Touch-research labs keep asking us for the same thing: a soft, air-driven sleeve that can stroke someone's forearm. It needs ten pressing points in one row along the back of the arm, evenly spread over at least 110 mm and each switched on its own. Every point should push with 1 N, all ten together, 2.5 mm into the skin and up to ten times a second. One or two held still should reach 5 N. We'd build about 20 a year, each ordered by a single lab. I'd like to stay under €300 a sleeve in materials and bought parts, and under €1,500 for all the tooling.

The air comes from our control box: ten outlets at up to 28 kPa, with a relief valve at 35 kPa. We proof every airway at 56 kPa before it ships. The box has two leads of five airways each, ending in five-way quick couplings, one a socket and the other a plug. They pull apart at 15 N, and nothing on the sleeve may tear first. The arm we design for is 170 mm round at the wrist and 285 mm near the elbow (62 and 96 mm wide), but it has to fit girths a tenth either way. Keep it within 210 mm along the arm, not counting the lines, 10 mm thick over the row of points at rest, and 100 g with its lines. The wearer must be able to slacken it with the other hand, and the cloth that touches the arm has to come away for washing.

We've got a normal prototype workshop: small mill and lathe, resin, filament and nylon powder printers, a casting bench, a laser cutter and sewing machines. The usual suppliers do sheet metal, textiles, mouldings, tube and fasteners.

## Design

**1. What the ten points ask for**

Ten points over 110 mm need a pitch of at least 110 / 9 = 12.2 mm. I take 14 mm, which gives a 126 mm row. There are two load cases: all ten points at 1 N, so 10 N lifts the pressing part off the arm, and two neighbours held at 5 N, which puts the same 10 N in one place. A snagged lead adds 15 N along a line.

**2. Long flat cells, each with a stiff rib**

Round cells would suit a 14 mm pitch, but an 11 mm circle has only 95 mm². At 28 kPa that is 2.7 N at best, short of 5 N. So each cell is stretched across the arm to 11 x 27 mm. I count on about 200 mm² of its 283 mm², since the film's edge hands part of the load to the land: 200 x 0.028 = 5.6 N at rest.

A bare film could press on the skin itself, but its contact patch would change with the softness of the arm, and the film would rub. Instead, a PA12 rib 4 mm wide and 1.5 mm thick lies across each cell. Its foot rocks on the land beside the cell, and its tip is 25.8 mm away. A swing of 7 degrees moves the tip 25.8 x sin 7° = 3.1 mm. The foot is 10 mm long, so the skin can't roll the rib over.

The rib bends most when the skin bears 5 N at its middle against air spread along it: 5 x 25.8 / 8 = 16 N mm, or about 12 MPa in its rounded section. That is little for nylon.

**3. The film's hardness sits between stroke and proof test**

One 0.5 mm silicone sheet closes all ten cells and pulls each rib back when its cell is vented. A softer sheet gives more stroke but balloons sooner; a harder one costs stroke. At 30 Shore A I estimate 2.8 mm of travel against 1 N, and ballooning at 57 to 59 kPa. That is barely above the 56 kPa proof pressure, so the grade must not go softer and the test must not overshoot. A sheet only 2 % thin would already use up the lower estimate.

**4. The airways go inside the pad**

Ten loose tubes over the back would still fit the thickness limit: 6.5 + 2.3 = 8.8 mm. But they would cross the straps, and each would need its joint in the 2.1 mm of silicone behind a cell. I form the channels in the cast body instead, 1.2 mm wide and 1.1 mm deep. Their 1.3 mm² is more than the 0.79 mm² of a strand's 1 mm bore, so they don't throttle the air.

The body is 3 mm thick. Cells 0.9 mm deep on one face and channels 1.1 mm deep on the other leave 1.0 mm between them. A mesh-reinforced silicone sheet, the carrier, closes the channels. Five inlets in each edge keep the two lines apart: the lower line feeds cells 1 to 5, the upper line cells 6 to 10.

**5. Holding the pad down**

A knit tube alone is the simplest sleeve. Cut 5 % under the arm's girth, a slack tricot of 0.1 N/mm pulls with 0.1 x 0.053 x 185 = 1 N. It leaves the pad at 30 degrees on each side, so it holds down 2 x 1 x sin 30° = 1 N against 10 N. A knit ten times as strong would do it, but the wearer could never slacken it.

So the knit only keeps the sleeve in place, and two woven wings carry the load. They hang on the snaps and close under the arm. Laces would need two hands; hook and loop needs one. Four tongues follow the arm's taper. Each drawn to 2.5 N, they give 2 x 4 x 2.5 x sin 30° = 10 N.

If one tongue takes all of the 10 N from two strong cells, it sees 10 / (2 sin 30°) = 10 N. Its 25 x 20 mm hook patch holds 5 cm² x 7 N/cm² = 35 N. On the largest arm about four fifths of the patch still lies on loop, which leaves 28 N.

The carrier takes the cells' reaction to the wings. Its four straps, 14 mm wide, run right across from snap to snap.

**6. A pad that snaps off**

Sewing the pad in would save eight snaps, but then the cloth couldn't be washed without it. Eight size 20 acetal snaps hold it. One window of 141 x 34 mm lets all the ribs through, with 2 mm or more between the cloth and the moving film. A woven liner faces the window and keeps the snaps in their places. A sheer knit cover lies over the pad, with slits for the lines.

**7. A snagged lead must not tear the pad**

Each line has five silicone tubes, 2.3 x 1.5 mm. Thinner strands, 1.8 x 1 mm, enter the pad, because five tubes side by side would need a wider row and a thicker edge. Each strand is bonded 3.5 mm deep: 15 / (5 x π x 1.8 x 3.5) = 0.15 MPa. Self-fusing tape, wound on a bed of silicone adhesive, shares the pull among the five. Acetal takes no glue, so at the coupling a taped boot is tied down behind the tail's lip.

**Making 20 a year**

- Chamber body: 30 Shore A silicone, cast in a two-part mould without slides. Ten short pins form the inlets, and the soft casting is bowed off them.
- Membrane and carrier: laser cut from 0.5 mm silicone sheet.
- Sleeve, liner, cuffs, seam tape and wings: laser cut from cloth and sewn.
- Ribs: printed in nylon powder. They need no tool, and their pores take the adhesive.
- Cover: laid over one open form and cut with a hot knife, so that its slack between the snaps repeats.
- Bought: snaps, hook tape, tubes, strands, wrapping tape, ties and coupling halves.

**Assembly and service**

1. Sew liner, cuffs and seam tape to the sleeve, then the wings with their hook tapes. Clinch the studs through the layers.
2. Bond the membrane to the body, then the ribs, pegs first.
3. Bond the carrier over the body's ten pips, lay on the cover and clinch the sockets.
4. Snap the pad on. Bond in the strands with a wire in each bore, splice on the tubes and wind the wraps.
5. Push the tubes onto the barbs, wind the boots and close the ties.
6. Proof every airway at 56 kPa.

For washing, the pad comes off with its cover and lines. A leaking cell means a new pad, since the layers are bonded.

**Check against the brief**

- Ten points over 110 mm, each switched on its own: met, 126 mm and ten separate airways.
- The box's two leads: met. The upper line ends in a plug and the lower in a socket.
- 1 N at 2.5 mm, all ten: to be tested; estimated at 2.8 mm.
- 5 N held still: to be tested; 5.6 N by estimate.
- Ten times a second: to be tested. About 0.5 ml in 50 ms is 13 m/s in a strand's bore, without the box's own leads.
- 56 kPa proof: to be tested, with only about 2 % in hand before ballooning. This is the tightest point, and it stays open: before release the membrane must get thicker or harder, and its stroke be worked out again.
- 15 N snag: to be tested; the strand bonds see 0.15 MPa.
- Girths a tenth either way: the closure reaches both ends. On the smallest arm the knit is slack and the tongues' 10 N just equals the lift, so they may need drawing tighter. To be tested.
- 210 mm along the arm: met, under 190 mm without the lines.
- 10 mm thick over the row: met at rest, 8.2 mm at the closed snaps beside it. The cover's loose ruffles and the wrapped splices, up to 11.5 mm across, stand out further, but beside the row.
- 100 g: about 80 g estimated, to be weighed.
- Slackened with one hand: four hook-and-loop tongues, to be tried on wearers.
- Washable cloth: met, the pad unsnaps.
- €300 and €1,500: not costed; the bought parts, materials and tooling have to be priced before release. One mould, one open form, and cut or printed pieces for the rest serve both.

design.py (build123d, millimetres) builds the pieces and their assembly, and ends with product, the parts list, where each made piece names the folder of its shop programs. Its other words: bodies: what moves as one, the first standing still; joins: how the copies of a body hold; joints: a tree, each at 0 in the pose drawn; flexible: thin and springy; order: each copy with the way it comes from, and how far; show: about six seconds of the product at work; stands: false if it is held, hung or bolted down; set: formed after fitting; flexes: a piece that bends as the hinge; in_place: wound, tied or threaded where it sits; yearly: how many are made in a year; spec: the ratings, loads, sizes and flows of such a product; drives: what moves each axis.

FILE: design.py
"""Soft pneumatic forearm sleeve: ten air cells in a snap-on pad press on the back of the forearm.

The back of the sleeve and the pad lie as worn: x runs from the wrist edge to the elbow, z stands out of the back of the arm,
and the origin lies on the sleeve's outer face. A side is +1 (upper) or -1 (lower)."""

from functools import cache
from math import asin, atan, cos, degrees, exp, hypot, log, pi, radians, sin, sqrt, tan

from build123d import *


# Sleeve
CLOTH = 0.4
SLEEVE_LENGTH = 185
ARM_ENDS = (-5, SLEEVE_LENGTH + 5)  # the arm's form runs on past both edges
WRIST_WIDTH, ELBOW_WIDTH = 62, 96  # of the arm that it fits
WRIST_GIRTH, ELBOW_GIRTH = 170, 285  # of that arm
# Sleeve and cuffs are cut a twentieth under the arm's girth, to 162 at the wrist and 271 at the elbow. The underside stands here as it is
# sewn, flatter than the arm that stretches it
UNDERSIZE = 0.05
# The knit only keeps the sleeve in place. Doubled in the wrist cuff it presses with 0.6 kPa (1.6 on an arm a tenth larger), in the elbow cuff with 0.3
KNIT_PULL = 0.1  # N a mm of width for each 100 % of stretch: slack nylon and elastane tricot
WRIST_SLANT, ELBOW_SLANT = 22, 8  # both ends are cut back toward the underside
BACK_R, BACK_ANGLE = 34, 30  # the arc that the pad lies on
BAND = 12  # the flat strip under each row of snaps
FLANK_ANGLE = 60  # where the flank turns into the underside
WRIST_CUFF, ELBOW_CUFF = 12, 20
SEAM_GAP, SEAM_TAPE = 0.4, 12  # lengthwise seam on the underside

# Wings of woven cloth hang on the snaps under the cover, and close on the underside by hook and loop, on arms a tenth smaller to a tenth larger.
WING_WRIST, WING_ELBOW = 7, 16  # from the sleeve's ends
WING_ROOM = 0.3  # round the pad
WING_LAP = 120  # how far the loop wing runs up the far side, as an angle from the back of the arm
TONGUES, TONGUE_SLOT, TONGUE_END, TONGUE_CORNER = 4, 4, 12, 4  # the tongues end so far past the middle
HOOK_WIDTH, HOOK_LENGTH, HOOK_THICK = 25, 20, 1.2

# The membrane's grade sets the stroke. Its shear modulus is 0.31 to 0.39 MPa: a softer sheet balloons round the rib's tip in the proof test
SHORE = {"Membrane": 30, "Chamber body": 30, "Carrier": 50, "Tube": 50}

# Pad: one cast layer between two cut sheets
PAD_MIDDLE, PAD_LENGTH, PAD_WIDTH, PAD_CORNER = 85, 146, 41, 4
FILM, BODY_THICK = 0.5, 3  # membrane and carrier; the chamber body between them
BODY_MIDDLE, BODY_TOP = FILM + BODY_THICK / 2, FILM + BODY_THICK
CARRIER_TOP = BODY_TOP + FILM
CELLS, CELL_PITCH = 10, 14
CELL_WIDTH, CELL_SPAN, CELL_CORNER, CELL_DEEP, CELL_Y = 11, 27, 4, 0.9, -1.5  # off the middle, to leave a land for the rib's foot
WINDOW_LENGTH, WINDOW_WIDTH, WINDOW_CORNER = 141, 34, 4  # in the cloth, 2 or more clear of the moving film
CHANNEL, CHANNEL_DEEP = 1.2, 1.1  # in the body's back, with lands of 1 or more between them
LANES = (-4, 0, 4, 8, -8, 8, -4, 0, 4, 8)  # where each cell's channel runs along the pad
VIA, VIA_SHIFT = 1.4, 3.5  # from each channel down to its inlet and to its cell, there clear of the rib, which the skin may push back
PIP_D, PIP_HIGH, PIP_PLAY = 4, 1.1, 0.4
PIP_FIRST, PIP_PITCH, PIP_PAIR, PIP_Y = 19, 30, 10, (-10, -9, -13.5, -12, -9)  # five pairs of pips key the carrier to the body
SCALLOP_R = 5.6  # the pad's cut-out at each snap
CELL_X = [PAD_MIDDLE + (k - (CELLS - 1) / 2) * CELL_PITCH for k in range(CELLS)]

# Ribs: stiff fingers across the cells. Each stands with its foot on the land beside its cell and rocks there, so the skin can't roll it over
RIB_WIDTH, RIB_HIGH, RIB_ROUND, RIB_TIP = 4, 1.5, 0.6, -12
FOOT_Y, FOOT_LENGTH, FOOT_WIDTH, FOOT_CORNER = 13.8, 10, 3.2, 1.2
PEG_D, PEG_HIGH, PEG_PITCH, PEG_LEAD, PEG_PLAY = 1.5, 1.2, 6.6, 0.3, 0.2  # two on each foot, through the membrane into the body
RIB_ARM = FOOT_Y - RIB_TIP
SWING = 7  # degrees, which is 3.1 at the tip

# Snaps, size 20 (T5)
SNAP_X = (16, 58, 110, 161)
SNAP_RUN = 6  # from the end of the arc, along the band
CAP_D, CAP_HIGH = 12.4, 1.5
SNAP_D, PIN_D, PIN_HOLE, PIN_GRIP, PIN_HEAD = 10.4, 2, 2.2, 1.7, 3.2
PIN_HEAD_HIGH, CAP_RIM = 0.4, 1
STUD_BASE, STUD_HIGH, STUD_NECK_D, STUD_BEAD_D, STUD_BORE = 0.8, 2, 5.4, 6, 4
SOCKET_HIGH, SNAP_WALL, SNAP_LEAD, SNAP_PLAY = 2.3, 0.5, 0.3, 0.1

# Carrier: a strap runs right across it from each snap to its fellow
SNAP_MARGIN, STRAP_SPAN, STRAP_CORNER, STRAP_FILLET = 7, 60, 5, 0.8

# Cover
COVER_RAMP, COVER_GAP = 9, CLOTH + 0.1  # it falls from the pad to the wings over the ramp
MIDDLE_SPAN = 63  # across the four middle snaps
TAUT = [((first + last) / 2, last - first + 2 * SNAP_MARGIN, across) for first, last, across in (  # where the snaps hold it flat: x, along, across
    (SNAP_X[0], SNAP_X[0], STRAP_SPAN), (SNAP_X[1], SNAP_X[2], MIDDLE_SPAN), (SNAP_X[3], SNAP_X[3], STRAP_SPAN))]
STRAP_OVERHANG = 3  # how far it stays flat there beyond the bands
COVER_STEEPEST, COVER_OVERHANG = 62, 7  # down the flank, and how far beyond it the hem levels out
RUFFLE_RAMP, RUFFLE_REACH = 13, 35
HEM = {  # its free edges: x, distance from the middle
    1: [(-4, 33), (10, 34), (19, 33), (26, 35), (30, 41), (35, 44), (41, 43), (50, 39), (60, 36), (68, 36), (76, 42), (83, 46), (89, 45),
        (96, 42), (112, 38), (122, 40), (129, 47), (137, 52), (145, 53), (153, 49), (161, 45), (174, 46), (189, 48)],
    -1: [(-4, 30), (9, 31), (21, 32), (27, 38), (30, 43), (35, 45), (44, 44), (56, 40), (64, 38), (72, 40), (80, 45), (90, 50), (99, 50),
         (109, 46), (121, 46), (131, 51), (139, 54), (148, 54), (156, 51), (168, 47), (189, 48)],
}
RUFFLES = {  # x at the pad, x at the hem, breadth toward the wrist and the elbow, slope of the crest
    1: [(24, 36, 8, 19, 12), (86, 85, 13, 11, 13), (148, 141, 14, 13, 13), (119, 122, 7, 7, 21)],
    -1: [(19, 37, 9, 14, 13), (88, 94, 16, 14, 30), (131, 138, 11, 21, 17)],
}
WRINKLES = [  # from, to, height, breadth
    ((60, 20), (67, -6), 1.2, 3.5), ((88, 24), (90, 6), 1, 3), ((119, 16), (117, -4), 0.6, 3.5), ((18, 7), (50, 19), 1, 2.5),
    ((25, -14), (52, -28), 1.5, 2.5), ((130, -13), (127, -40), 2, 2.5), ((148, 28), (150, 46), 1.5, 3),
    ((14, 18), (14, -20), 0.7, 2.5), ((156, 22), (157, -20), 0.7, 2.5),
    ((78, -15), (104, -18), 0.8, 2.5), ((134, 25), (126, 40), 1.2, 3), ((156, -30), (168, -42), 1, 2.5),
]
SLITS = {  # from each line's entry out to the hem: x, y, and the radius of that corner
    1: [(70, 60, 0), (80, 48.5, 0), (93.5, 44, 7), (90, 28, 8), (90.5, 22.5, 1.5), (102.5, 22, 1.5), (103.5, 27, 4), (119, 40.5, 0), (132, 60, 0)],
    -1: [(65, -25, 3), (68, -21, 3), (79, -21, 2), (83.5, -28, 3), (72.5, -35, 4), (72, -60, 0), (60, -60, 0), (65, -32, 8)],
}

# Lines. Five clear strands are bonded into the pad's edge on each side. Under the wrap each is spliced into one of the line's five tubes
STRAND_D, STRAND_BORE = 1.8, 1
TUBE_D, TUBE_BORE = 2.3, 1.5
BOND = 0.04  # silicone adhesive round a strand, on the diameter
INLET_X, INLET_HEADING = {1: 96, -1: 71}, {1: 90, -1: -70}  # the middle of each row of five, and its angle from the arm
INLET_PITCH, INLET_DEEP, INLET_GRIP = 2.4, 4.5, 3.5  # the strand stops short of the well that leads up to its channel
INLET_RUN = (PAD_WIDTH / 2 - (BACK_R + BODY_MIDDLE) * sin(radians(BACK_ANGLE))) / cos(radians(BACK_ANGLE))
STRANDS = {  # from the wrist: each one's place in the bundle, and how far it keeps its heading at the pad and at the wrap
    1: [(1, 5.5, 5), (2, 5.5, 3.5), (0, 4, 4), (3, 3.5, 4), (4, 2.5, 4)],
    -1: [(4, 8, 6), (3, 7, 4.5), (2, 5.5, 3.5), (0, 6, 3), (1, 3.5, 3)],
}
SPLICE_AT, SPLICE_LAP, SPLICE_CONE = 12, 10, 2  # from the wrap's start; the tube is stretched over the strand
SPLICE_D = sqrt(TUBE_D ** 2 - TUBE_BORE ** 2 + (STRAND_D + BOND) ** 2)
BUNDLE_R, FREE_R = 2.2, {1: 2, -1: 2.6}  # pitch circle of the five tubes: under tape, and between the tapes
WRAP_AT = {1: (99.5, 30, -6), -1: (79.5, -28.5, -2.5)}
WRAP_HEADING, WRAP_RISE = {1: 47, -1: -18}, {1: 3, -1: 13}
WRAP_LENGTH, WRAP_BELLY_D = {1: 39, -1: 46}, {1: 11.5, -1: 10}  # thickest over the splices
WRAP_NOSE_D, WRAP_TAIL_D = 6.8, 7.6  # at the pad, and on the line
WRAP_TAPE, WRAP_TURNS, WRAP_LAP = 0.3, 10, 0.15
GATHER = 14  # over which the tubes draw together
LINE_WAY = {1: [(155, 72, -6), (190, 75.5, -9), (225, 73.5, -12), (268, 72, -16)], -1: [(156, -49.5, 8), (200, -51, 1), (256, -44, -10)]}
LINE_END = {1: (1, 0, -0.1), -1: (1, 0.2, -0.2)}  # the way each coupling points

# The two halves of a five-way quick coupling, as sold for compression sleeves
PORT_R, PORT_D, PORT_DEEP = 4, 2.6, 4  # pitch circle of the ports; the nipples, and the bores with their captive seals
BARB_COLLAR_D, BARB_COLLAR = 3, 1
BARB_STEM_D, BARB_CREST_D, BARB_TIP_D, BARB_LENGTH, BARB_CONE, BARB_BORE = 1.6, 2.1, 1.4, 5, 2.5, 1.1  # for 1/16 inch bore
TUBE_GRIP = 0.06  # a tube's bore under the barb that stretches it
TAIL_D, TAIL, GRIP_D, GRIP = 13, 8, 18, 8
TAIL_LIP, TAIL_GROOVE_D = 2, 11.4  # behind the lip lies the groove for a tie
NOSE_D, NOSE, NOSE_PLAY = 14, 10, 0.2  # the key leads the nipples by 6
KEY_WIDTH, KEY_HIGH = 3, 1
DETENT_R, DETENT_AT = 0.5, 3  # it lets go at BREAKAWAY
BOOT_LENGTH, BOOT_WALL = 24, 0.8  # tape, from the coupling's back face up the line
BOOT_GRIP = 0.1  # wound on stretched, it closes this much under the tail's radius
TIE_WIDTH, TIE_THICK, TIE_BITE = 2.5, 1, 0.1  # cable tie 2.5 x 100, drawn tight into the tape
TIE_HEAD_LENGTH, TIE_HEAD_WIDTH, TIE_HEAD_HIGH, TIE_SLOT = 5, 4.7, 3.6, 3.1
TIE_AT = (TAIL_LIP + BOOT_WALL + TAIL) / 2
EDGE = 0.8  # chamfers and lead-ins

ARM_HEIGHT = 54.8  # the lowest point lies at z = 0
WORN = Location((0, 0, ARM_HEIGHT), (90, 0, 0))
SIDES = (1, -1)
ON_FLOOR = (Align.CENTER, Align.CENTER, Align.MIN)


# ---------------------------------------------------------------- the arm's shape

def on_band(x, side, run, lift=0):
    """A place on a snap band, run beyond the arc's end and lift above the sleeve; its z is the band's normal."""
    return Pos(x, 0, -BACK_R) * Rot(-side * BACK_ANGLE, 0, 0) * Pos(0, side * run, BACK_R + lift)


SHOULDER = on_band(0, 1, BAND).position
SNAPS = [on_band(x, side, SNAP_RUN) for side in SIDES for x in SNAP_X]


def on_back(x, y, lift):
    """A place on the arc between the bands, lift above the sleeve; its z is the arc's normal."""
    return Pos(x, 0, -BACK_R) * Rot(-degrees(asin(y / (BACK_R + lift))), 0, 0) * Pos(0, 0, BACK_R + lift)


def in_section(side, run, lift):
    """A place on a snap band, in a section across the arm."""
    return tuple(on_band(0, side, run, lift).position)[1:]


def back_arc(lift):
    """The circular arc from one band to the other, drawn by its tangents."""
    lean = cos(radians(BACK_ANGLE))
    return Edge.make_bezier(in_section(1, 0, lift), (0, (BACK_R + lift) / lean - BACK_R), in_section(-1, 0, lift), weights=[1, lean, 1])


def taper(x, wrist, elbow):
    return wrist + (elbow - wrist) * x / SLEEVE_LENGTH


def on_arc(centre, radius, angle, side=1):
    """The point of an arc in a section whose normal stands at angle from the back of the arm."""
    return side * (centre[0] + radius * sin(radians(angle))), centre[1] + radius * cos(radians(angle))


def flank(x):
    """Centre and radius of the flank at x, which follow from the arm's width."""
    radius = (taper(x, WRIST_WIDTH, ELBOW_WIDTH) / 2 - SHOULDER.Y) / (1 - sin(radians(BACK_ANGLE)))
    return on_arc((SHOULDER.Y, SHOULDER.Z), -radius, BACK_ANGLE), radius


def cut_girth(x):
    return (1 - UNDERSIZE) * taper(x, WRIST_GIRTH, ELBOW_GIRTH)


def belly(x, drop=0):
    """Centre and radius of the arc that, with the flat underside, takes what the back leaves of the cut girth.
    A layer that lies over others leaves the flank at the same place, and passes drop further down."""
    centre, radius = flank(x)
    start = on_arc(centre, radius, FLANK_ANGLE)
    left = cut_girth(x) / 2 - BACK_R * radians(BACK_ANGLE) - BAND - radius * radians(FLANK_ANGLE - BACK_ANGLE)
    radius = (left - start[0]) / (radians(180 - FLANK_ANGLE) - sin(radians(FLANK_ANGLE))) + drop / (1 + cos(radians(FLANK_ANGLE)))
    return on_arc(start, -radius, FLANK_ANGLE), radius


def depth(x):
    return -on_arc(*belly(x), 180)[1]


UNDER_SLOPE = atan((depth(SLEEVE_LENGTH) - depth(0)) / SLEEVE_LENGTH)
LOOP_DROP = CLOTH  # over the seam tape
HOOK_DROP = LOOP_DROP + CLOTH + HOOK_THICK / cos(UNDER_SLOPE)


def arc_points(arc, lift, start, end, side):
    """Both ends and the middle of a stretch of flank or belly, lift above it."""
    centre, radius = arc
    return [on_arc(centre, radius + lift, angle, side) for angle in (start, (start + end) / 2, end)]


@cache
def sleeve_form(lift, drop=0):
    """All that lies within lift of the sleeve's outer face."""
    with BuildPart() as form:
        for x in ARM_ENDS:
            with BuildSketch(Plane.YZ.offset(x)):
                with BuildLine():
                    add(back_arc(lift))
                    for side in SIDES:
                        Line(in_section(side, 0, lift), in_section(side, BAND, lift))
                        ThreePointArc(arc_points(flank(x), lift, BACK_ANGLE, FLANK_ANGLE, side))
                        ThreePointArc(arc_points(belly(x, drop), lift, FLANK_ANGLE, 180, side))
                    Line([arc_points(belly(x, drop), lift, FLANK_ANGLE, 180, side)[-1] for side in SIDES])
                make_face()
        loft(ruled=True)
    return form.part


def between(start=(0, WRIST_SLANT), end=(SLEEVE_LENGTH, -ELBOW_SLANT)):
    """The room between two slanted cuts, each given by its x on the back of the arm and its slant; the sleeve's ends, if left out."""
    top, bottom = 20, -100
    corner = lambda cut, z: (cut[0] - z * tan(radians(cut[1])), z)
    with BuildPart() as room:
        with BuildSketch(Plane.XZ):
            Polygon(corner(start, top), corner(start, bottom), corner(end, bottom), corner(end, top), align=None)
        extrude(amount=80, both=True)
    return room.part


@cache
def layer(low, high, run=20, ends=ARM_ENDS):
    """A layer over the back of the arm, from low to high above the sleeve, that reaches run along both bands."""
    with BuildPart() as sheet:
        with BuildSketch(Plane.YZ.offset(ends[0])):
            with BuildLine():
                add([back_arc(low), back_arc(high)])
                for side in SIDES:
                    Polyline(in_section(side, 0, low), in_section(side, run, low), in_section(side, run, high), in_section(side, 0, high))
            make_face()
        extrude(amount=ends[1] - ends[0])
    return sheet.part


def through(plan):
    """A plan drawn right through the back of the sleeve."""
    with BuildPart() as prism:
        extrude(plan, amount=22, both=True)
    return prism.part


def window_plan():
    """One window for all ten ribs: no cloth lies under a moving film."""
    with BuildSketch() as plan:
        with Locations((PAD_MIDDLE, 0)):
            RectangleRounded(WINDOW_LENGTH, WINDOW_WIDTH, WINDOW_CORNER)
    return plan.sketch


# ---------------------------------------------------------------- sleeve

def make_sleeve():
    with BuildPart() as sleeve:
        add(sleeve_form(0))
        add(sleeve_form(-CLOTH), mode=Mode.SUBTRACT)
        add(between(), mode=Mode.INTERSECT)
        with Locations((SLEEVE_LENGTH / 2, 0, -depth(SLEEVE_LENGTH))):
            Box(2 * SLEEVE_LENGTH, SEAM_GAP, 2 * depth(SLEEVE_LENGTH) - depth(0), mode=Mode.SUBTRACT)
        add(through(window_plan()), mode=Mode.SUBTRACT)  # the ribs reach the skin here
        with Locations(SNAPS):
            Cylinder(PIN_HOLE / 2, 4, mode=Mode.SUBTRACT)
    return sleeve.part


def make_liner():  # firm woven cloth, stitched round the window: it faces that edge and keeps the snaps in their places
    with BuildPart() as liner:
        add(layer(-2 * CLOTH, -CLOTH, BAND))
        add(between(), mode=Mode.INTERSECT)
        add(through(window_plan()), mode=Mode.SUBTRACT)
        with Locations(SNAPS):
            Cylinder(PIN_HOLE / 2, 4, mode=Mode.SUBTRACT)
    return liner.part


def cuff(room):
    """A facing that doubles the sleeve's end, from one edge of the liner round to the other."""
    with BuildPart() as facing:
        add(sleeve_form(-CLOTH))
        add(sleeve_form(-2 * CLOTH), mode=Mode.SUBTRACT)
        add(room, mode=Mode.INTERSECT)
        add(layer(-4, 2, BAND + SEAM_GAP), mode=Mode.SUBTRACT)
    return facing.part


def make_wrist_cuff():
    return cuff(between(end=(WRIST_CUFF, WRIST_SLANT)))


def make_elbow_cuff():
    return cuff(between(start=(SLEEVE_LENGTH - ELBOW_CUFF, -ELBOW_SLANT)))


def make_seam_tape():  # outside, away from the skin
    with BuildPart() as tape:
        with BuildSketch(Plane.XZ):
            with BuildLine():
                ends = (0, SLEEVE_LENGTH)
                Polyline(*[(x, -depth(x)) for x in ends], *[(x, -depth(x) - CLOTH) for x in ends[::-1]], close=True)
            make_face()
        extrude(amount=SEAM_TAPE / 2, both=True)
        add(between(), mode=Mode.INTERSECT)
    return tape.part


def wing(side, drop):
    """Woven cloth from one row of snaps round the underside. It runs beside the pad, with an ear under each stud."""
    with BuildPart() as sheet:
        for x in ARM_ENDS:
            with BuildSketch(Plane.YZ.offset(x)):
                with BuildLine():
                    for lift in (0, CLOTH):
                        near, far = arc_points(belly(x, drop), lift, FLANK_ANGLE, 180, side), arc_points(belly(x, drop), lift, 180, WING_LAP, -side)
                        Line(in_section(side, 0, lift), in_section(side, BAND, lift))
                        ThreePointArc(arc_points(flank(x), lift, BACK_ANGLE, FLANK_ANGLE, side))
                        ThreePointArc(near)
                        Line(near[-1], far[0])
                        ThreePointArc(far)
                    Line([in_section(side, 0, lift) for lift in (0, CLOTH)])
                    Line([arc_points(belly(x, drop), lift, 180, WING_LAP, -side)[-1] for lift in (0, CLOTH)])
                make_face()
        loft(ruled=True)
        add(between(*WING_CUTS), mode=Mode.INTERSECT)
        add(through(pad_plan(WING_ROOM, 2 * SLEEVE_LENGTH)), mode=Mode.SUBTRACT)
        with Locations(SNAPS):
            Cylinder(PIN_HOLE / 2, 4, mode=Mode.SUBTRACT)
    return sheet.part


def on_underside(x, slant):
    """The x at which a slanted cut comes down on the tongues."""
    return (x + (depth(0) + HOOK_DROP) * tan(radians(slant))) / (1 - tan(UNDER_SLOPE) * tan(radians(slant)))


WING_CUTS = (WING_WRIST, WRIST_SLANT), (SLEEVE_LENGTH - WING_ELBOW, -ELBOW_SLANT)
TONGUE_FIRST, TONGUE_LAST = (on_underside(*cut) for cut in WING_CUTS)
TONGUE_PITCH = (TONGUE_LAST - TONGUE_FIRST + TONGUE_SLOT) / TONGUES
TONGUE_X = [TONGUE_FIRST - TONGUE_SLOT / 2 + (k + 0.5) * TONGUE_PITCH for k in range(TONGUES)]
HOOKS = [Location((x, 0, -depth(x) - HOOK_DROP), (0, degrees(UNDER_SLOPE), 0)) for x in TONGUE_X]


def make_loop_wing():  # its outer face is a low loop pile, drawn pressed flat
    return wing(-1, LOOP_DROP)


def make_hook_wing():  # slit into tongues, so that each pair of snaps is set to its own girth
    with BuildPart() as sheet:
        add(wing(1, HOOK_DROP))
        with BuildSketch():
            Rectangle(SLEEVE_LENGTH, ELBOW_WIDTH, align=(Align.MIN, Align.MAX))
            with Locations([(x, 0) for x in TONGUE_X]):
                RectangleRounded(TONGUE_PITCH - TONGUE_SLOT + CLOTH, 2 * TONGUE_END, TONGUE_CORNER, mode=Mode.SUBTRACT)
        extrude(amount=-ELBOW_WIDTH, mode=Mode.SUBTRACT)
        with BuildSketch(Plane.XZ):
            for x in TONGUE_X[:-1]:
                slot = x + TONGUE_PITCH / 2
                SlotCenterPoint((slot, -depth(slot)), (slot, belly(slot)[0][1]), TONGUE_SLOT)
        extrude(amount=ELBOW_WIDTH, both=True, mode=Mode.SUBTRACT)
    return sheet.part


def make_hook_tape():  # sewn inside each tongue's end
    with BuildPart() as tape:
        with BuildSketch():
            RectangleRounded(HOOK_WIDTH, HOOK_LENGTH, TONGUE_CORNER / 2)
        extrude(amount=HOOK_THICK)
    return tape.part


# ---------------------------------------------------------------- pad

def pad_plan(grow=0, length=PAD_LENGTH):
    with BuildSketch() as plan:
        with Locations((PAD_MIDDLE, 0)):
            RectangleRounded(length + 2 * grow, PAD_WIDTH + 2 * grow, PAD_CORNER + grow)
        with Locations([tuple((snap * Pos(0, 0, BODY_TOP / 2)).position)[:2] for snap in SNAPS]):
            Circle(SCALLOP_R - grow, mode=Mode.SUBTRACT)
    return plan.sketch


def inlets(side):
    """The mouths of five inlets in the pad's edge, from the wrist on; the z of each points out of it."""
    step = INLET_PITCH / abs(sin(radians(INLET_HEADING[side])))
    return [on_band(INLET_X[side] + k * step, side, INLET_RUN, BODY_MIDDLE) * Rot(0, 0, INLET_HEADING[side]) * Rot(0, 90, 0) for k in range(-2, 3)]


def inlet_bores():
    """All ten inlets, drawn on beyond the pad's edges."""
    with BuildPart() as bores:
        with Locations([inlet for side in SIDES for inlet in inlets(side)]):
            Cylinder((STRAND_D + BOND) / 2, 2 * INLET_DEEP)
    return bores.part


FEEDS = [(side, k) for side in (-1, 1) for k in range(5)]  # each cell's line and strand
WELLS = [(inlets(side)[k] * Pos(0, 0, -(INLET_GRIP + INLET_DEEP) / 2)).position for side, k in FEEDS]
VIAS = [Vector(x + VIA_SHIFT * (1 if x < PAD_MIDDLE else -1), lane) for x, lane in zip(CELL_X, LANES)]


def channel_plan():
    """Each channel runs in from its well to its lane, and along that to the via of its cell."""
    with BuildSketch() as plan:
        for well, via in zip(WELLS, VIAS):
            points = [Vector(well.X, well.Y), Vector(well.X, via.Y), via]
            for a, b in zip(points, points[1:]):
                SlotCenterPoint((a + b) / 2, b, CHANNEL)
    return plan.sketch


PIPS = [on_back(PIP_FIRST + k * PIP_PITCH + step, y, BODY_TOP) for k, y in enumerate(PIP_Y) for step in (0, PIP_PAIR)]
FOOT = on_back(0, FOOT_Y, 0)
PEGS = [FOOT * Pos(edge * PEG_PITCH / 2, 0, 0) for edge in SIDES]
PEG_HOLES = [Pos(x, 0, 0) * peg * Rot(0, 0, 90) for x in CELL_X for peg in PEGS]


def pip_domes(grow=0):
    """The ten spheres whose tops are the pips' domes."""
    radius = (PIP_D ** 2 / 4 + (PIP_HIGH - FILM) ** 2) / (2 * (PIP_HIGH - FILM))
    with BuildPart() as balls:
        with Locations([pip * Pos(0, 0, PIP_HIGH - radius) for pip in PIPS]):
            Sphere(radius + grow, rotation=(0, 90, 0))
    return balls.part


def make_chamber_body():
    """The pad's one cast layer: ten shallow cells on the skin side, their channels and the pips on the back, five inlets in each edge."""
    with BuildSketch() as cells:
        with Locations([(x, CELL_Y) for x in CELL_X]):
            RectangleRounded(CELL_WIDTH, CELL_SPAN, CELL_CORNER)
    with BuildPart() as pips:
        with Locations([pip * Pos(0, 0, -FILM / 2) for pip in PIPS]):
            Cylinder(PIP_D / 2, 2 * PIP_HIGH, align=ON_FLOOR)
        add(pip_domes(), mode=Mode.INTERSECT)
    with BuildPart() as body:
        add(through(pad_plan()))
        add(layer(FILM, BODY_TOP), mode=Mode.INTERSECT)
        add(through(cells.sketch) & layer(0, FILM + CELL_DEEP), mode=Mode.SUBTRACT)
        add(through(channel_plan()) & layer(BODY_TOP - CHANNEL_DEEP, CARRIER_TOP), mode=Mode.SUBTRACT)
        with Locations(VIAS):
            Cylinder(VIA / 2, 20, rotation=(0, 0, 45), mode=Mode.SUBTRACT)
        with Locations(WELLS):
            Cylinder(VIA / 2, 2 * BODY_THICK, align=ON_FLOOR, mode=Mode.SUBTRACT)
        add(inlet_bores(), mode=Mode.SUBTRACT)
        with Locations(PEG_HOLES):
            Cylinder((PEG_D + PEG_PLAY) / 2, PEG_HIGH + PEG_PLAY, align=ON_FLOOR, mode=Mode.SUBTRACT)
        add(pips.part)
    return body.part


def make_membrane():
    """One soft sheet, bonded to the body's lands, closes all ten cells. It swells over a filled cell, and draws the rib back when that is vented."""
    with BuildPart() as membrane:
        add(through(pad_plan()))
        add(layer(0, FILM), mode=Mode.INTERSECT)
        with Locations(PEG_HOLES):
            Cylinder((PEG_D + PEG_PLAY) / 2, 4 * FILM, mode=Mode.SUBTRACT)
    return membrane.part


def make_carrier():
    """Mesh-reinforced silicone sheet, bonded to the body's back. It closes the channels, and takes the cells' reaction to the snaps."""
    with BuildSketch() as plan:
        with Locations(((SNAP_X[0] + SNAP_X[-1]) / 2, 0)):
            Rectangle(SNAP_X[-1] - SNAP_X[0], PAD_WIDTH)
        with Locations([(x, 0) for x in SNAP_X]):
            RectangleRounded(2 * SNAP_MARGIN, STRAP_SPAN, STRAP_CORNER)
        fillet(plan.vertices().filter_by(lambda corner: abs(abs(corner.Y) - PAD_WIDTH / 2) < 0.01), STRAP_FILLET)
    with BuildPart() as carrier:
        add(through(plan.sketch))
        add(layer(BODY_TOP, CARRIER_TOP), mode=Mode.INTERSECT)
        with Locations(SNAPS):
            Cylinder(PIN_HOLE / 2, 12, mode=Mode.SUBTRACT)
        with Locations(PIPS):
            Cylinder((PIP_D + PIP_PLAY) / 2, 4, mode=Mode.SUBTRACT)
    return carrier.part


def make_rib():  # sintered nylon, whose pores take the silicone adhesive
    with BuildPart() as rib:
        with BuildSketch() as plan:
            with Locations((0, (RIB_TIP + FOOT_Y + FOOT_CORNER) / 2)):
                SlotOverall(RIB_ARM + FOOT_CORNER, RIB_WIDTH, rotation=90)
            with Locations((0, FOOT_Y)):
                RectangleRounded(FOOT_LENGTH, FOOT_WIDTH, FOOT_CORNER)
            fillet(plan.vertices().sort_by_distance((0, FOOT_Y - FOOT_WIDTH / 2, 0))[:2], FOOT_CORNER)
        extrude(amount=BACK_R / 4, both=True)
        with Locations((0, 0, -BACK_R)):
            Cylinder(BACK_R, 2 * FOOT_LENGTH, rotation=(0, 90, 0), mode=Mode.INTERSECT)
            Cylinder(BACK_R - RIB_HIGH, 2 * FOOT_LENGTH, rotation=(0, 90, 0), mode=Mode.SUBTRACT)
        fillet(rib.faces().sort_by(SortBy.AREA)[-2:].sort_by(Axis.Z)[0].edges(), RIB_ROUND)
        with Locations(PEGS):
            add(turned([(0, -PEG_LEAD), (PEG_D / 2, -PEG_LEAD), (PEG_D / 2, PEG_HIGH - PEG_LEAD), (PEG_D / 2 - PEG_LEAD, PEG_HIGH), (0, PEG_HIGH)]))
    return rib.part


# ---------------------------------------------------------------- cover

def ease(t):
    t = min(max(t, 0), 1)
    return t * t * (3 - 2 * t)


def over_arm(x, y, lift, overhang=0):
    """The height of a sheet that lies lift above the sleeve, stays flat for overhang beyond the band, and leaves the flank at COVER_STEEPEST."""
    (centre_y, centre_z), radius = flank(x)
    back, steep = radians(BACK_ANGLE), radians(COVER_STEEPEST)
    y = -2 * log(exp(-abs(y) / 2) + exp(-(centre_y + radius + COVER_OVERHANG) / 2))  # beyond the arm it levels out
    if y < (BACK_R + lift) * sin(back):
        return sqrt((BACK_R + lift) ** 2 - y * y) - BACK_R
    centre_y, centre_z, r = centre_y + overhang * cos(back), centre_z - overhang * sin(back), radius + lift
    angle = min(max(asin(min(max((y - centre_y) / r, -1), 1)), back), steep)
    return centre_z + r * cos(angle) - (y - centre_y - r * sin(angle)) * tan(angle)


SEATS = [(snap * Pos(0, 0, CARRIER_TOP + CLOTH / 2)).position for snap in SNAPS]


def drape(x, y):
    """The height of the cover's underside: on the carrier, down to the wings round it, and up in ruffles between the snaps."""
    sag = 1
    for middle, along, across in ((PAD_MIDDLE, PAD_LENGTH, PAD_WIDTH), *TAUT):
        off = hypot(max(abs(x - middle) - along / 2 + PAD_CORNER, 0), max(abs(y) - across / 2 + PAD_CORNER, 0)) - PAD_CORNER
        sag *= ease(off / COVER_RAMP)
    z = over_arm(x, y, CARRIER_TOP, STRAP_OVERHANG) * (1 - sag) + over_arm(x, y, COVER_GAP) * sag
    free, r = ease((min(hypot(x - p.X, y - p.Y) for p in SEATS) - SNAP_MARGIN) / RUFFLE_RAMP), BACK_R + CARRIER_TOP
    for root, crest, to_wrist, to_elbow, slope in RUFFLES[1 if y > 0 else -1]:
        out = abs(y) - r * sin(radians(slope))
        if out > 0:
            beside = x - root - (crest - root) * out / RUFFLE_REACH
            breadth = (to_elbow if beside > 0 else to_wrist) * (0.6 + out / RUFFLE_REACH / 2)
            ridge = r * cos(radians(slope)) - BACK_R - out * tan(radians(slope))
            z += max(ridge - z, 0) * exp(-abs(beside / breadth) ** 2.6) * free
    for (x0, y0), (x1, y1), high, breadth in WRINKLES:
        length = hypot(x1 - x0, y1 - y0)
        along, beside = ((x - x0) * (x1 - x0) + (y - y0) * (y1 - y0)) / length, ((x - x0) * (y1 - y0) - (y - y0) * (x1 - x0)) / length
        z += high * free * exp(-(beside / breadth) ** 2 - (2 * along / length - 1) ** 4)
    return z


@cache
def under_cover(lift):
    """All that lies below the cover's underside, or below its outside with lift = CLOTH."""
    def spot(x, y, h=0.5):
        normal = Vector(drape(x - h, y) - drape(x + h, y), drape(x, y - h) - drape(x, y + h), 2 * h).normalized()
        return Vector(x, y, drape(x, y)) + normal * lift
    rows = [[spot(x, 1.75 * k) for k in range(-36, 37)] for x in range(-10, SLEEVE_LENGTH + 12, 2)]
    skin = Shell.make_loft([Wire([Edge.make_spline(row, parameters=list(range(len(row))))]) for row in rows])
    return Solid.extrude(skin.face(), (0, 0, -90))


def slit_plan(side):
    with BuildSketch() as plan:
        with BuildLine():
            Polyline([(x, y) for x, y, _ in SLITS[side]], close=True)
        make_face()
        for x, y, radius in SLITS[side]:
            if radius:
                fillet(plan.vertices().sort_by_distance((x, y, 0))[0], radius)
    return plan.sketch


def cover_blank():
    """The cover's outline, drawn right through, with its slits and snap holes."""
    with BuildPart() as blank:
        with BuildSketch(Plane.XY.offset(-60)):
            with BuildLine():
                upper, lower = (Spline([(x, side * y) for x, y in HEM[side]]) for side in SIDES)
                Line(upper @ 0, lower @ 0)
                Line(upper @ 1, lower @ 1)
            make_face()
            add([slit_plan(side) for side in SIDES], mode=Mode.SUBTRACT)
            with Locations([(seat.X, seat.Y) for seat in SEATS]):
                Circle(PIN_HOLE / 2, mode=Mode.SUBTRACT)
        extrude(amount=75)
        add(between(), mode=Mode.INTERSECT)
    return blank.part


def make_cover():
    with BuildPart() as cover:
        add(under_cover(CLOTH))
        add(cover_blank(), mode=Mode.INTERSECT)
        add(pip_domes(CLOTH))
        add(under_cover(0), mode=Mode.SUBTRACT)
        add(pip_domes(), mode=Mode.SUBTRACT)
    return cover.part


# ---------------------------------------------------------------- snaps

def turned(profile):
    """A round piece from its half section: (radius, z) points."""
    with BuildPart() as piece:
        with BuildSketch(Plane.XZ):
            with BuildLine():
                Polyline(profile, close=True)
            make_face()
        revolve(axis=Axis.Z)
    return piece.part


def make_snap_cap():
    with BuildPart() as cap:
        with BuildSketch(Plane.XZ):
            with BuildLine():
                rim = ThreePointArc((CAP_D / 2 - 0.2, 0), (CAP_D / 2, CAP_RIM / 2), (CAP_D / 2 - 0.6, CAP_RIM))
                TangentArc((0, CAP_HIGH), rim @ 1, tangent=(1, 0))
                Polyline((0, CAP_HIGH), (0, -PIN_GRIP - PIN_HEAD_HIGH), (PIN_HEAD / 2, -PIN_GRIP - PIN_HEAD_HIGH), (PIN_HEAD / 2, -PIN_GRIP),
                         (PIN_D / 2, -PIN_GRIP), (PIN_D / 2, 0), rim @ 0)  # the pin, flattened in the press
            make_face()
        revolve(axis=Axis.Z)
    return cap.part


def make_snap_stud():
    hole, rim, neck, bead, bore = PIN_HOLE / 2, SNAP_D / 2, STUD_NECK_D / 2, STUD_BEAD_D / 2, STUD_BORE / 2
    return turned([(hole, 0), (rim, 0), (rim, SNAP_WALL), (rim - SNAP_LEAD, STUD_BASE), (neck, STUD_BASE), (neck, STUD_BASE + SNAP_WALL),
                   (bead, STUD_BASE + SNAP_WALL + SNAP_LEAD), (bead, STUD_HIGH - SNAP_LEAD), (neck, STUD_HIGH), (bore, STUD_HIGH),
                   (bore, SNAP_WALL), (hole, SNAP_WALL)])


def make_snap_socket():
    hole, rim, lip, room = PIN_HOLE / 2, SNAP_D / 2, (STUD_NECK_D + SNAP_PLAY / 2) / 2, (STUD_BEAD_D + SNAP_PLAY) / 2
    shoulder, boss, seat = SNAP_WALL - SOCKET_HIGH, STUD_BORE / 2 - 2 * SNAP_PLAY, FILM + CLOTH - PIN_GRIP
    return turned([(hole, 0), (rim, 0), (rim, shoulder), (rim - SNAP_WALL, -SOCKET_HIGH), (STUD_BEAD_D / 2, -SOCKET_HIGH),
                   (lip, SNAP_LEAD - SOCKET_HIGH), (lip, shoulder), (room, shoulder + SNAP_LEAD), (room, -SNAP_WALL),
                   (boss, -SNAP_WALL), (boss, seat), (hole, seat)])


# ---------------------------------------------------------------- lines

def five(radius):
    """Five places on a pitch circle: across, and up. The first is the lowest."""
    return [(radius * sin(radians(72 * k)), -radius * cos(radians(72 * k))) for k in range(5)]


def wrap_place(side):
    """The wrap's end at the pad; its x runs up the line."""
    return Pos(WRAP_AT[side]) * Rot(0, 0, WRAP_HEADING[side]) * Rot(0, -WRAP_RISE[side], 0)


def make_strand(side, k):
    """Clear tube from its inlet, through the cover's slit, to its splice under the wrap."""
    slot, lead_out, lead_in = STRANDS[side][k]
    out = lambda run: (inlets(side)[k] * Pos(0, 0, run)).position
    up = lambda run: (wrap_place(side) * Pos(run, *five(BUNDLE_R)[slot])).position
    with BuildPart() as strand:
        with BuildLine():
            Line(out(-INLET_GRIP), out(0))
            Bezier(out(0), out(lead_out), up(-lead_in), up(0))
            Line(up(0), up(SPLICE_AT + SPLICE_LAP))
        with BuildSketch(Plane(inlets(side)[k]).offset(-INLET_GRIP)):
            Circle(STRAND_D / 2)
            Circle(STRAND_BORE / 2, mode=Mode.SUBTRACT)
        sweep()
    return strand.part


def wrap(side):
    """Black tape, each turn lapped over the one before. It is built up over the splices, which it keeps straight, and runs out thin at both ends.
    It lies on a bed of silicone adhesive, so a pull on the line goes past the splices to all five strands alike."""
    length, runs = WRAP_LENGTH[side], [WRAP_LENGTH[side] * k / WRAP_TURNS for k in range(WRAP_TURNS + 1)]
    ends = lambda run: WRAP_NOSE_D + (WRAP_TAIL_D - WRAP_NOSE_D) * run / length
    outside = lambda run: (ends(run) + (WRAP_BELLY_D[side] - ends(length / 2)) * sin(pi * run / length)) / 2
    laps = [point for a, b in zip(runs, runs[1:]) for point in ((outside(a) - WRAP_LAP * (a > 0), a), (outside(b), b))]
    splice_end = SPLICE_AT + SPLICE_LAP + SPLICE_CONE
    bore = [(STRAND_D, 0), (STRAND_D, SPLICE_AT - SPLICE_CONE), (SPLICE_D, SPLICE_AT), (SPLICE_D, splice_end - SPLICE_CONE / 2),
            (TUBE_D, splice_end + SPLICE_CONE / 2), (TUBE_D, length)]
    return turned(laps + [(BUNDLE_R + d / 2, run) for d, run in bore[::-1]])


def make_upper_wrap():
    return wrap(1)


def make_lower_wrap():
    return wrap(-1)


@cache
def line_frames(side):
    """Frames along a line's middle from the splices to the coupling's barbs, x along it, each with the tubes' pitch radius."""
    start, first = Plane(wrap_place(side)), SPLICE_AT + SPLICE_LAP + 2 * SPLICE_CONE
    ahead = Vector(LINE_END[side]).normalized()
    way = Edge.make_spline([start.origin + start.x_dir * WRAP_LENGTH[side], *map(Vector, LINE_WAY[side])], [start.x_dir, ahead])
    free = lambda t: ease(t * way.length / GATHER) * ease(((1 - t) * way.length - BOOT_LENGTH / 4) / GATHER)
    stations = [(start.origin + start.x_dir * (first + (WRAP_LENGTH[side] - first) * k / 4), start.x_dir, BUNDLE_R) for k in range(4)]
    stations += [(way @ (k / 24), way % (k / 24), BUNDLE_R + (FREE_R[side] - BUNDLE_R) * free(k / 24)) for k in range(25)]
    stations += [(way @ 1 + ahead * GATHER * k / 4, ahead, BUNDLE_R + (PORT_R - BUNDLE_R) * ease(k / 4)) for k in range(1, 5)]
    frames, up = [], start.z_dir
    for at, along, radius in stations:
        up = (up - along * up.dot(along)).normalized()
        frames.append((Plane(at, along, up), radius))
    return frames


def coupling_place(side):
    """The coupling's back face; its z points to the control box, and its x to the first port."""
    last = line_frames(side)[-1][0]
    return Location(Plane(last.origin + last.x_dir * (BARB_LENGTH + BARB_COLLAR), -last.z_dir, last.x_dir))


def stretched(bores):
    """A straight end of tube that is stretched to these bores: (diameter, z). Its wall keeps its area."""
    outside = [(sqrt(TUBE_D ** 2 - TUBE_BORE ** 2 + d ** 2) / 2, z) for d, z in bores]
    return turned(outside + [(d / 2, z) for d, z in bores[::-1]])


def make_tube(side, k):
    """The tube that carries on from strand k. One end is stretched over that and bonded, the other over the coupling's barb."""
    slot = STRANDS[side][k][0]
    rings = [Plane(frame.from_local_coords((0, *five(radius)[slot])), frame.y_dir, frame.x_dir) for frame, radius in line_frames(side)]
    on_strand = stretched([(STRAND_D + BOND, -SPLICE_LAP - 2 * SPLICE_CONE), (STRAND_D + BOND, -1.5 * SPLICE_CONE), (TUBE_BORE, -SPLICE_CONE / 2), (TUBE_BORE, 0)])
    on_barb = stretched([(TUBE_BORE, 0), (BARB_CREST_D - TUBE_GRIP, BARB_CONE), (BARB_STEM_D - TUBE_GRIP, BARB_CONE + TUBE_BORE / 2),
                         (BARB_STEM_D - TUBE_GRIP, BARB_LENGTH)])
    with BuildPart() as tube:
        with BuildSketch(*rings):
            Circle(TUBE_D / 2)
        loft()
        with BuildSketch(*rings):
            Circle(TUBE_BORE / 2)
        loft(mode=Mode.SUBTRACT)
        add([Location(rings[0]) * on_strand, Location(rings[-1]) * on_barb])
    return tube.part


# ---------------------------------------------------------------- couplings

PORTS = [Rot(0, 0, 72 * k) * Pos(PORT_R, 0, 0) for k in range(5)]
COUPLING_FACE = TAIL + GRIP


def coupling_back():
    """What both halves share: five barbs, the grooved tail that the boot is tied on, and the grip."""
    root, crest, tip = -BARB_COLLAR / 2, BARB_CONE - BARB_COLLAR / 2 - BARB_LENGTH, -BARB_COLLAR / 2 - BARB_LENGTH
    barb = turned([(d / 2, z) for d, z in ((BARB_BORE, -root), (BARB_COLLAR_D, -root), (BARB_COLLAR_D, root), (BARB_STEM_D, root), (BARB_STEM_D, crest),
                                           (BARB_CREST_D, crest), (BARB_TIP_D, tip), (BARB_BORE, tip))])
    with BuildPart() as back:
        add(turned([(0, 0), (TAIL_D / 2, 0), (TAIL_D / 2, TAIL_LIP), (TAIL_GROOVE_D / 2, TAIL_LIP), (TAIL_GROOVE_D / 2, TAIL),
                    (GRIP_D / 2 - EDGE, TAIL), (GRIP_D / 2, TAIL + EDGE), (GRIP_D / 2, COUPLING_FACE), (0, COUPLING_FACE)]))
        with Locations([port * Pos(0, 0, -BARB_COLLAR / 2) for port in PORTS]):
            add(barb)
    return back.part


def make_coupling_plug():  # on the upper line; it fits only the lead that ends in a socket, and only one way round
    with BuildPart() as plug:
        add(coupling_back())
        with BuildSketch(Plane.XY.offset(COUPLING_FACE)):
            Circle(NOSE_D / 2)
        extrude(amount=NOSE)
        chamfer(plug.edges().group_by(Axis.Z)[-1], EDGE)
        with Locations((0, 0, COUPLING_FACE + DETENT_AT)):
            Torus(NOSE_D / 2, DETENT_R, mode=Mode.SUBTRACT)
        with Locations((0, 0, COUPLING_FACE)):  # the key runs out to the tip
            Box(NOSE_D / 2 + KEY_HIGH, KEY_WIDTH, NOSE, align=(Align.MAX, Align.CENTER, Align.MIN))
        with Locations([port * Pos(0, 0, COUPLING_FACE + NOSE) for port in PORTS]):
            CounterBoreHole(BARB_BORE / 2, (PORT_D + NOSE_PLAY) / 2, PORT_DEEP)
    return plug.part


def make_coupling_socket():  # on the lower line; it fits only the lead that ends in a plug
    bore, mouth = (NOSE_D + NOSE_PLAY) / 2, COUPLING_FACE + NOSE
    with BuildPart() as socket:
        add(coupling_back())
        add(turned([(bore, COUPLING_FACE), (GRIP_D / 2, COUPLING_FACE), (GRIP_D / 2, mouth), (bore + EDGE, mouth), (bore, mouth - EDGE)]))
        with Locations((0, 0, mouth - DETENT_AT)):
            Torus(bore + NOSE_PLAY / 2, DETENT_R)
        with Locations((0, 0, COUPLING_FACE)):  # the keyway, open to the outside, lets the shroud spring
            Box(GRIP_D, KEY_WIDTH + NOSE_PLAY, NOSE, align=(Align.MAX, Align.CENTER, Align.MIN), mode=Mode.SUBTRACT)
        with Locations([port * Pos(0, 0, COUPLING_FACE) for port in PORTS]):
            Cylinder(PORT_D / 2, PORT_DEEP, align=ON_FLOOR)
        with Locations([port * Pos(0, 0, COUPLING_FACE + PORT_DEEP) for port in PORTS]):
            Hole(BARB_BORE / 2)
    return socket.part


def make_boot():
    """Tape, bonded to the tubes and tied down behind the tail's lip, since acetal takes no glue. A pull on the line goes past the barbs:
    at the breakaway the tape over the lip bears 0.43 MPa and gives 0.6, where a tube's end lies 2.5 past its barb's crest."""
    bundle = lambda z: TUBE_D / 2 + PORT_R + (BUNDLE_R - PORT_R) * ease((-z - BARB_COLLAR - BARB_LENGTH) / GATHER)
    groove, lip, steps = TAIL_GROOVE_D / 2, TAIL_D / 2, [-BOOT_LENGTH * k / 6 for k in range(6, -1, -1)]
    outside = [(groove + BOOT_WALL, TAIL), (groove + BOOT_WALL, TAIL_LIP + 2 * BOOT_WALL), (lip + BOOT_WALL, TAIL_LIP + BOOT_WALL / 2),
               (lip + BOOT_WALL, -BARB_LENGTH), (bundle(steps[0]) + WRAP_TAPE, steps[0])]
    seat = [(radius - BOOT_GRIP, z) for radius, z in ((lip, 0), (lip, TAIL_LIP), (groove, TAIL_LIP), (groove, TAIL))]
    return turned(outside + [(bundle(z), z) for z in steps] + seat)


def make_cable_tie():  # closed to less than the lip's diameter, with its tail cut flush
    bore = TAIL_GROOVE_D / 2 + BOOT_WALL - TIE_BITE
    with BuildPart() as tie:
        with Locations((-bore - TIE_THICK / 2, -bore - TIE_HEAD_HIGH / 2, 0)):
            Box(TIE_HEAD_LENGTH, TIE_HEAD_HIGH, TIE_HEAD_WIDTH)
            fillet(tie.edges().filter_by(Axis.Y), TIE_THICK)
            Box(2 * TIE_THICK, TIE_HEAD_HIGH, TIE_SLOT, mode=Mode.SUBTRACT)
            Box(TIE_THICK, TIE_HEAD_HIGH, TIE_WIDTH)
        with BuildSketch():  # the strap leaves the head sideways and comes back down into it
            for radius, mode in ((bore + TIE_THICK, Mode.ADD), (bore, Mode.SUBTRACT)):
                Circle(radius, mode=mode)
                Rectangle(radius, radius, align=Align.MAX, mode=mode)
        extrude(amount=TIE_WIDTH / 2, both=True)
    return tie.part

if __name__ == "__main__":
    hook_tape, rib, boot, cable_tie = make_hook_tape(), make_rib(), make_boot(), make_cable_tie()
    cap, stud, socket = make_snap_cap(), make_snap_stud(), make_snap_socket()
    snaps = [WORN * snap for snap in SNAPS]
    wraps = {side: WORN * wrap_place(side) * Rot(0, 90, 0) for side in SIDES}
    couplings = {side: WORN * coupling_place(side) for side in SIDES}
    assembly = Compound(children=[
        WORN * make_sleeve(),  # Sleeve-1
        WORN * make_liner(),  # Liner-1
        WORN * make_wrist_cuff(),  # Wrist cuff-1
        WORN * make_elbow_cuff(),  # Elbow cuff-1
        WORN * make_seam_tape(),  # Seam tape-1
        WORN * make_loop_wing(),  # Loop wing-1
        WORN * make_hook_wing(),  # Hook wing-1
        *[WORN * hook * hook_tape for hook in HOOKS],  # Hook tape
        WORN * make_membrane(),  # Membrane-1
        WORN * make_chamber_body(),  # Chamber body-1
        WORN * make_carrier(),  # Carrier-1
        *[WORN * Pos(x, 0, 0) * rib for x in CELL_X],  # Rib
        WORN * make_cover(),  # Cover-1
        *[snap * Pos(0, 0, CARRIER_TOP + CLOTH) * cap for snap in snaps],  # Snap cap
        *[snap * Pos(0, 0, BODY_TOP) * socket for snap in snaps],  # Snap socket
        *[snap * Pos(0, 0, CLOTH) * stud for snap in snaps],  # Snap stud
        *[snap * Pos(0, 0, -2 * CLOTH) * Rot(180, 0, 0) * cap for snap in snaps],  # Snap cap
        WORN * make_strand(1, 0),  # Upper strand A-1
        WORN * make_strand(1, 1),  # Upper strand B-1
        WORN * make_strand(1, 2),  # Upper strand C-1
        WORN * make_strand(1, 3),  # Upper strand D-1
        WORN * make_strand(1, 4),  # Upper strand E-1
        WORN * make_strand(-1, 0),  # Lower strand A-1
        WORN * make_strand(-1, 1),  # Lower strand B-1
        WORN * make_strand(-1, 2),  # Lower strand C-1
        WORN * make_strand(-1, 3),  # Lower strand D-1
        WORN * make_strand(-1, 4),  # Lower strand E-1
        wraps[1] * make_upper_wrap(),  # Upper wrap-1
        wraps[-1] * make_lower_wrap(),  # Lower wrap-1
        WORN * make_tube(1, 0),  # Upper tube A-1
        WORN * make_tube(1, 1),  # Upper tube B-1
        WORN * make_tube(1, 2),  # Upper tube C-1
        WORN * make_tube(1, 3),  # Upper tube D-1
        WORN * make_tube(1, 4),  # Upper tube E-1
        WORN * make_tube(-1, 0),  # Lower tube A-1
        WORN * make_tube(-1, 1),  # Lower tube B-1
        WORN * make_tube(-1, 2),  # Lower tube C-1
        WORN * make_tube(-1, 3),  # Lower tube D-1
        WORN * make_tube(-1, 4),  # Lower tube E-1
        couplings[1] * make_coupling_plug(),  # Coupling plug-1
        couplings[-1] * make_coupling_socket(),  # Coupling socket-1
        *[couplings[side] * boot for side in SIDES],  # Boot
        *[couplings[side] * Pos(0, 0, TIE_AT) * cable_tie for side in SIDES],  # Cable tie
    ])


def copies(name, numbers):
    return [f"{name}-{n}" for n in numbers]


def worn(place):
    """A place of the sleeve's own frame, as a point of the product."""
    return list((WORN * place).position)


def way(place, z=1):
    """The direction of a place's z, in the product."""
    return list(Plane(WORN * place).z_dir * z)


LINES = {1: "Upper", -1: "Lower"}
TUBES = {side: [f"{LINES[side]} tube {letter}" for letter in "ABCDE"] for side in SIDES}
CELL_N, SNAP_N = range(1, CELLS + 1), range(1, len(SNAPS) + 1)
ROWS = {1: range(1, 5), -1: range(5, 9)}  # the snaps of each side
CLEAR = {side: [f"{LINES[side]} strand {letter}" for letter in "ABCDE"] for side in SIDES}
WRAPS = {side: f"{LINES[side]} wrap-1" for side in SIDES}
COUPLINGS = {1: "Coupling plug-1", -1: "Coupling socket-1"}
ENDS = {1: 1, -1: 2}  # the boot and tie of each side
HOOK_TAPES = copies("Hook tape", range(1, TONGUES + 1))
OUT, IN = way(Location()), way(Location(), -1)
SNAP = {"bought": "plastic snap fastener size 20 (T5), four parts", "material": "acetal (POM)", "finish": "#e8d552 plastic"}
TUBE = {"bought": f"silicone tube {TUBE_D} x {TUBE_BORE}, {SHORE['Tube']} Shore A, black", "material": "silicone", "finish": "#2a2a30 plastic", "tube": TUBE_D}
STRAND = {"bought": f"silicone tube {STRAND_D} x {STRAND_BORE}, {SHORE['Tube']} Shore A, clear", "material": "silicone", "finish": "clear", "tube": STRAND_D}
TAPE = {"bought": "self-fusing silicone tape 10 wide, black", "material": "silicone", "finish": "black rubber"}
BREAKAWAY = 15  # N: the most that a snagged lead can pull on a line
COUPLING = f"five-way tube quick coupling, keyed, captive nitrile seals, 1/16 inch barbs, grooved tail, pulls apart at {BREAKAWAY} N"
ACETAL = {"material": "acetal (POM)", "finish": "black plastic"}
SILICONE = {name: {"material": "silicone", "grade": f"platinum cured, {shore} Shore A"} for name, shore in SHORE.items()}

# The air comes from a control box of its own, on 24 V 2 A: pump, reservoir, relief valve at 35 kPa, and for each cell a three-way valve
# of 1 W and a pressure sensor. Its stop button cuts pump and valves, and a valve without power vents its cell. The lower line feeds
# cells 1 to 5 and ends in a socket, the upper line feeds cells 6 to 10 and ends in a plug, so the box's two leads can't be swapped.
AIR_BAR = 0.28
RELIEF_BAR = 0.35
CELL_FORCE = 1  # N at a rib's tip, at 28 kPa: all ten, up to 2.8 of the stroke
CELL_PEAK = 5  # N at the middle of a rib that is held at rest: one or two at a time
CELL_HZ = 10

product = {
    "name": "Soft pneumatic forearm sleeve",
    "yearly": 20,
    "pieces": {
        "Sleeve": {"folder": "sleeve", "material": "fabric", "finish": "white fabric"},
        "Liner": {"folder": "liner", "material": "fabric", "finish": "white fabric"},
        "Wrist cuff": {"folder": "wrist_cuff", "material": "fabric", "finish": "white fabric"},
        "Elbow cuff": {"folder": "elbow_cuff", "material": "fabric", "finish": "white fabric"},
        "Seam tape": {"folder": "seam_tape", "material": "fabric", "finish": "white fabric"},
        "Loop wing": {"folder": "loop_wing", "material": "fabric", "finish": "white fabric"},
        "Hook wing": {"folder": "hook_wing", "material": "fabric", "finish": "white fabric"},
        "Hook tape": {"bought": f"sew-on hook tape {HOOK_WIDTH} wide, white, 7 N/cm2 in shear", "material": "fabric", "finish": "white fabric"},
        "Membrane": {"folder": "membrane", **SILICONE["Membrane"], "finish": "#aebfcb rubber", "flexible": True},
        "Chamber body": {"folder": "chamber_body", **SILICONE["Chamber body"], "finish": "#aebfcb rubber"},
        "Carrier": {"folder": "carrier", **SILICONE["Carrier"], "finish": "#dadce4 translucent silicone"},  # with a polyester mesh in it
        "Rib": {"folder": "rib", "material": "PA12", "finish": "white plastic"},
        "Cover": {"folder": "cover", "material": "fabric", "finish": "#dadce4 translucent fabric"},
        "Snap cap": {**SNAP, "set": True},  # its pin is flattened in the bench press
        "Snap socket": SNAP,
        "Snap stud": SNAP,
        "Upper wrap": TAPE,
        "Lower wrap": TAPE,
        "Boot": TAPE,
        "Cable tie": {"bought": "cable tie 2.5 x 100, nylon, 80 N", "material": "pa66", "finish": "black plastic", "grams": 0.3, "flexible": True},
        **{name: TUBE for side in SIDES for name in TUBES[side]},
        **{name: STRAND for side in SIDES for name in CLEAR[side]},
        "Coupling plug": {"bought": f"{COUPLING}: plug half", **ACETAL},
        "Coupling socket": {"bought": f"{COUPLING}: socket half", **ACETAL},
    },
    "bodies": {"sleeve": ["Sleeve-1"], **{f"rib {n}": [f"Rib-{n}"] for n in CELL_N}},
    "joins": [
        *[[piece, "Sleeve-1", "sew"] for piece in ("Liner-1", "Wrist cuff-1", "Elbow cuff-1", "Seam tape-1")],
        *[[piece, "Sleeve-1", "sew"] for piece in ("Loop wing-1", "Hook wing-1")],  # along the liner's edge only; the snaps' pins go through them
        *[[tape, "Hook wing-1", "sew"] for tape in HOOK_TAPES],
        # fresh silicone, bladed 0.05 thick and taken up by the lands alone: too little to run into a cell, a channel or a well
        *[[sheet, "Chamber body-1", "glue"] for sheet in ("Membrane-1", "Carrier-1")],
        # silicone adhesive, with a wire in the bore until it has cured. At the breakaway the five inlets bear 0.15 MPa of shear
        *[[f"{strand}-1", end, "glue"] for side in SIDES for strand, tube in zip(CLEAR[side], TUBES[side]) for end in ("Chamber body-1", f"{tube}-1")],
        *[[f"{tube}-1", COUPLINGS[side], "press"] for side in SIDES for tube in TUBES[side]],  # stretched on
        *[[f"Boot-{ENDS[side]}", COUPLINGS[side], "press"] for side in SIDES],  # wound on stretched, it grips all round and fuses to itself
        *[[f"Cable tie-{ENDS[side]}", f"Boot-{ENDS[side]}", "clamp"] for side in SIDES],
        *[[tape, f"{tube}-1", "glue"] for side in SIDES for tube in TUBES[side]
          for tape in (WRAPS[side], f"Boot-{ENDS[side]}")],  # wound over a bed of silicone adhesive
        *[[f"Snap socket-{n}", f"Snap stud-{n}", "snap"] for n in SNAP_N],
        *[[f"Snap cap-{n}", f"Snap socket-{n}", "stake"] for n in SNAP_N],
        *[[f"Snap cap-{n + len(SNAPS)}", f"Snap stud-{n}", "stake"] for n in SNAP_N],
    ],
    # Each rib is primed and bonded to the membrane over its whole back with silicone adhesive, and its pegs into the body. Membrane and land give
    # under its foot, which is the hinge. The membrane swells as the rib swings out, and its pull ends the stroke, but it is drawn flat
    "joints": [{"name": f"cell {n}", "type": "hinge", "on": "sleeve", "moves": f"rib {n}", "at": worn(Pos(x, 0, 0) * FOOT * Pos(0, 0, FILM / 2)),
                "axis": [1, 0, 0], "range": [0, SWING], "flexes": "Membrane-1"} for n, x in zip(CELL_N, CELL_X)],
    "drives": [{"joint": f"cell {n}", "by": ["Membrane-1", f"Rib-{n}"], "rated": round(CELL_FORCE * RIB_ARM / 1000, 3),
                "peak": round(CELL_PEAK * RIB_ARM / 2000, 3), "speed": 2 * SWING * CELL_HZ, "brake": False} for n in CELL_N],
    "order": [
        {"put": ["Sleeve-1"]},
        {"put": ["Liner-1"], "path": [[0, 3, 0], [200, 30, 0]]},
        {"put": ["Wrist cuff-1"], "from": [1, 0.12, 0], "travel": 200},
        {"put": ["Elbow cuff-1"], "from": [1, 0.12, 0], "travel": 40},
        {"put": ["Seam tape-1"], "from": IN, "travel": 20},
        {"put": ["Loop wing-1"], "from": [-1, 0, 0], "travel": 200},
        {"group": "closure", "steps": [{"put": ["Hook wing-1"]}, {"put": HOOK_TAPES, "from": way(HOOKS[0]), "travel": 10}]},
        {"put": ["@closure"], "from": [-1, 0, 0], "travel": 200},
        *[step for side in SIDES for step in (
            {"put": copies("Snap stud", ROWS[side]), "from": way(on_band(0, side, 0)), "travel": 15},
            {"put": copies("Snap cap", [n + len(SNAPS) for n in ROWS[side]]), "path": [way(on_band(0, side, 0), -12), [200, 0, 0]]})],
        {"group": "pad", "steps": [
            {"put": ["Chamber body-1"]},
            {"put": ["Membrane-1"], "from": IN, "travel": 20},
            {"put": copies("Rib", CELL_N), "from": way(FOOT, -1), "travel": 15},
            {"put": ["Carrier-1"], "from": OUT, "travel": 30},
            {"put": ["Cover-1"], "from": OUT, "travel": 50},
            *[step for side in SIDES for step in (
                {"put": copies("Snap cap", ROWS[side]), "from": way(on_band(0, side, 0)), "travel": 15},
                {"put": copies("Snap socket", ROWS[side]), "from": way(on_band(0, side, 0), -1), "travel": 15})],
        ]},
        {"put": ["@pad"], "from": OUT, "travel": 60},
        *[step for side in SIDES for step in (
            *[{"put": [f"{tube}-1"], "in_place": "threaded"} for tube in CLEAR[side] + TUBES[side]],  # pushed home straight, then bent
            {"put": [WRAPS[side]], "in_place": "wound"},
            {"put": [COUPLINGS[side]], "from": way(coupling_place(side)), "travel": 15},
            {"put": [f"Boot-{ENDS[side]}"], "in_place": "wound"},
            {"put": [f"Cable tie-{ENDS[side]}"], "in_place": "tied"})],
    ],
    "show": [
        *[{"move": {f"cell {n}": SWING * (k - 1 <= n <= k) for n in CELL_N}, "seconds": 0.35} for k in range(1, CELLS + 3)],
        {"move": {f"cell {n}": SWING for n in CELL_N}, "seconds": 0.8},
        {"move": {f"cell {n}": 0 for n in CELL_N}, "seconds": 0.8},
    ],
    "stands": False,
    "spec": {
        "grams": 80,  # an estimate: about 55 g worn, and 25 g for the two lines with their couplings
        "loads": [{"in": "Chamber body-1", "bar": RELIEF_BAR}],
        # each way ends in a closed cell, and vents the way it filled; "out" is its via into the cell
        "flows": [{"of": "air", "bar": AIR_BAR, "bore": 1, "in": worn(coupling_place(side) * PORTS[STRANDS[side][k][0]] * Pos(0, 0, TAIL)),
                   "out": worn(Pos(via.X, via.Y, over_arm(via.X, via.Y, BODY_MIDDLE)))} for (side, k), via in zip(FEEDS, VIAS)],
    },
}
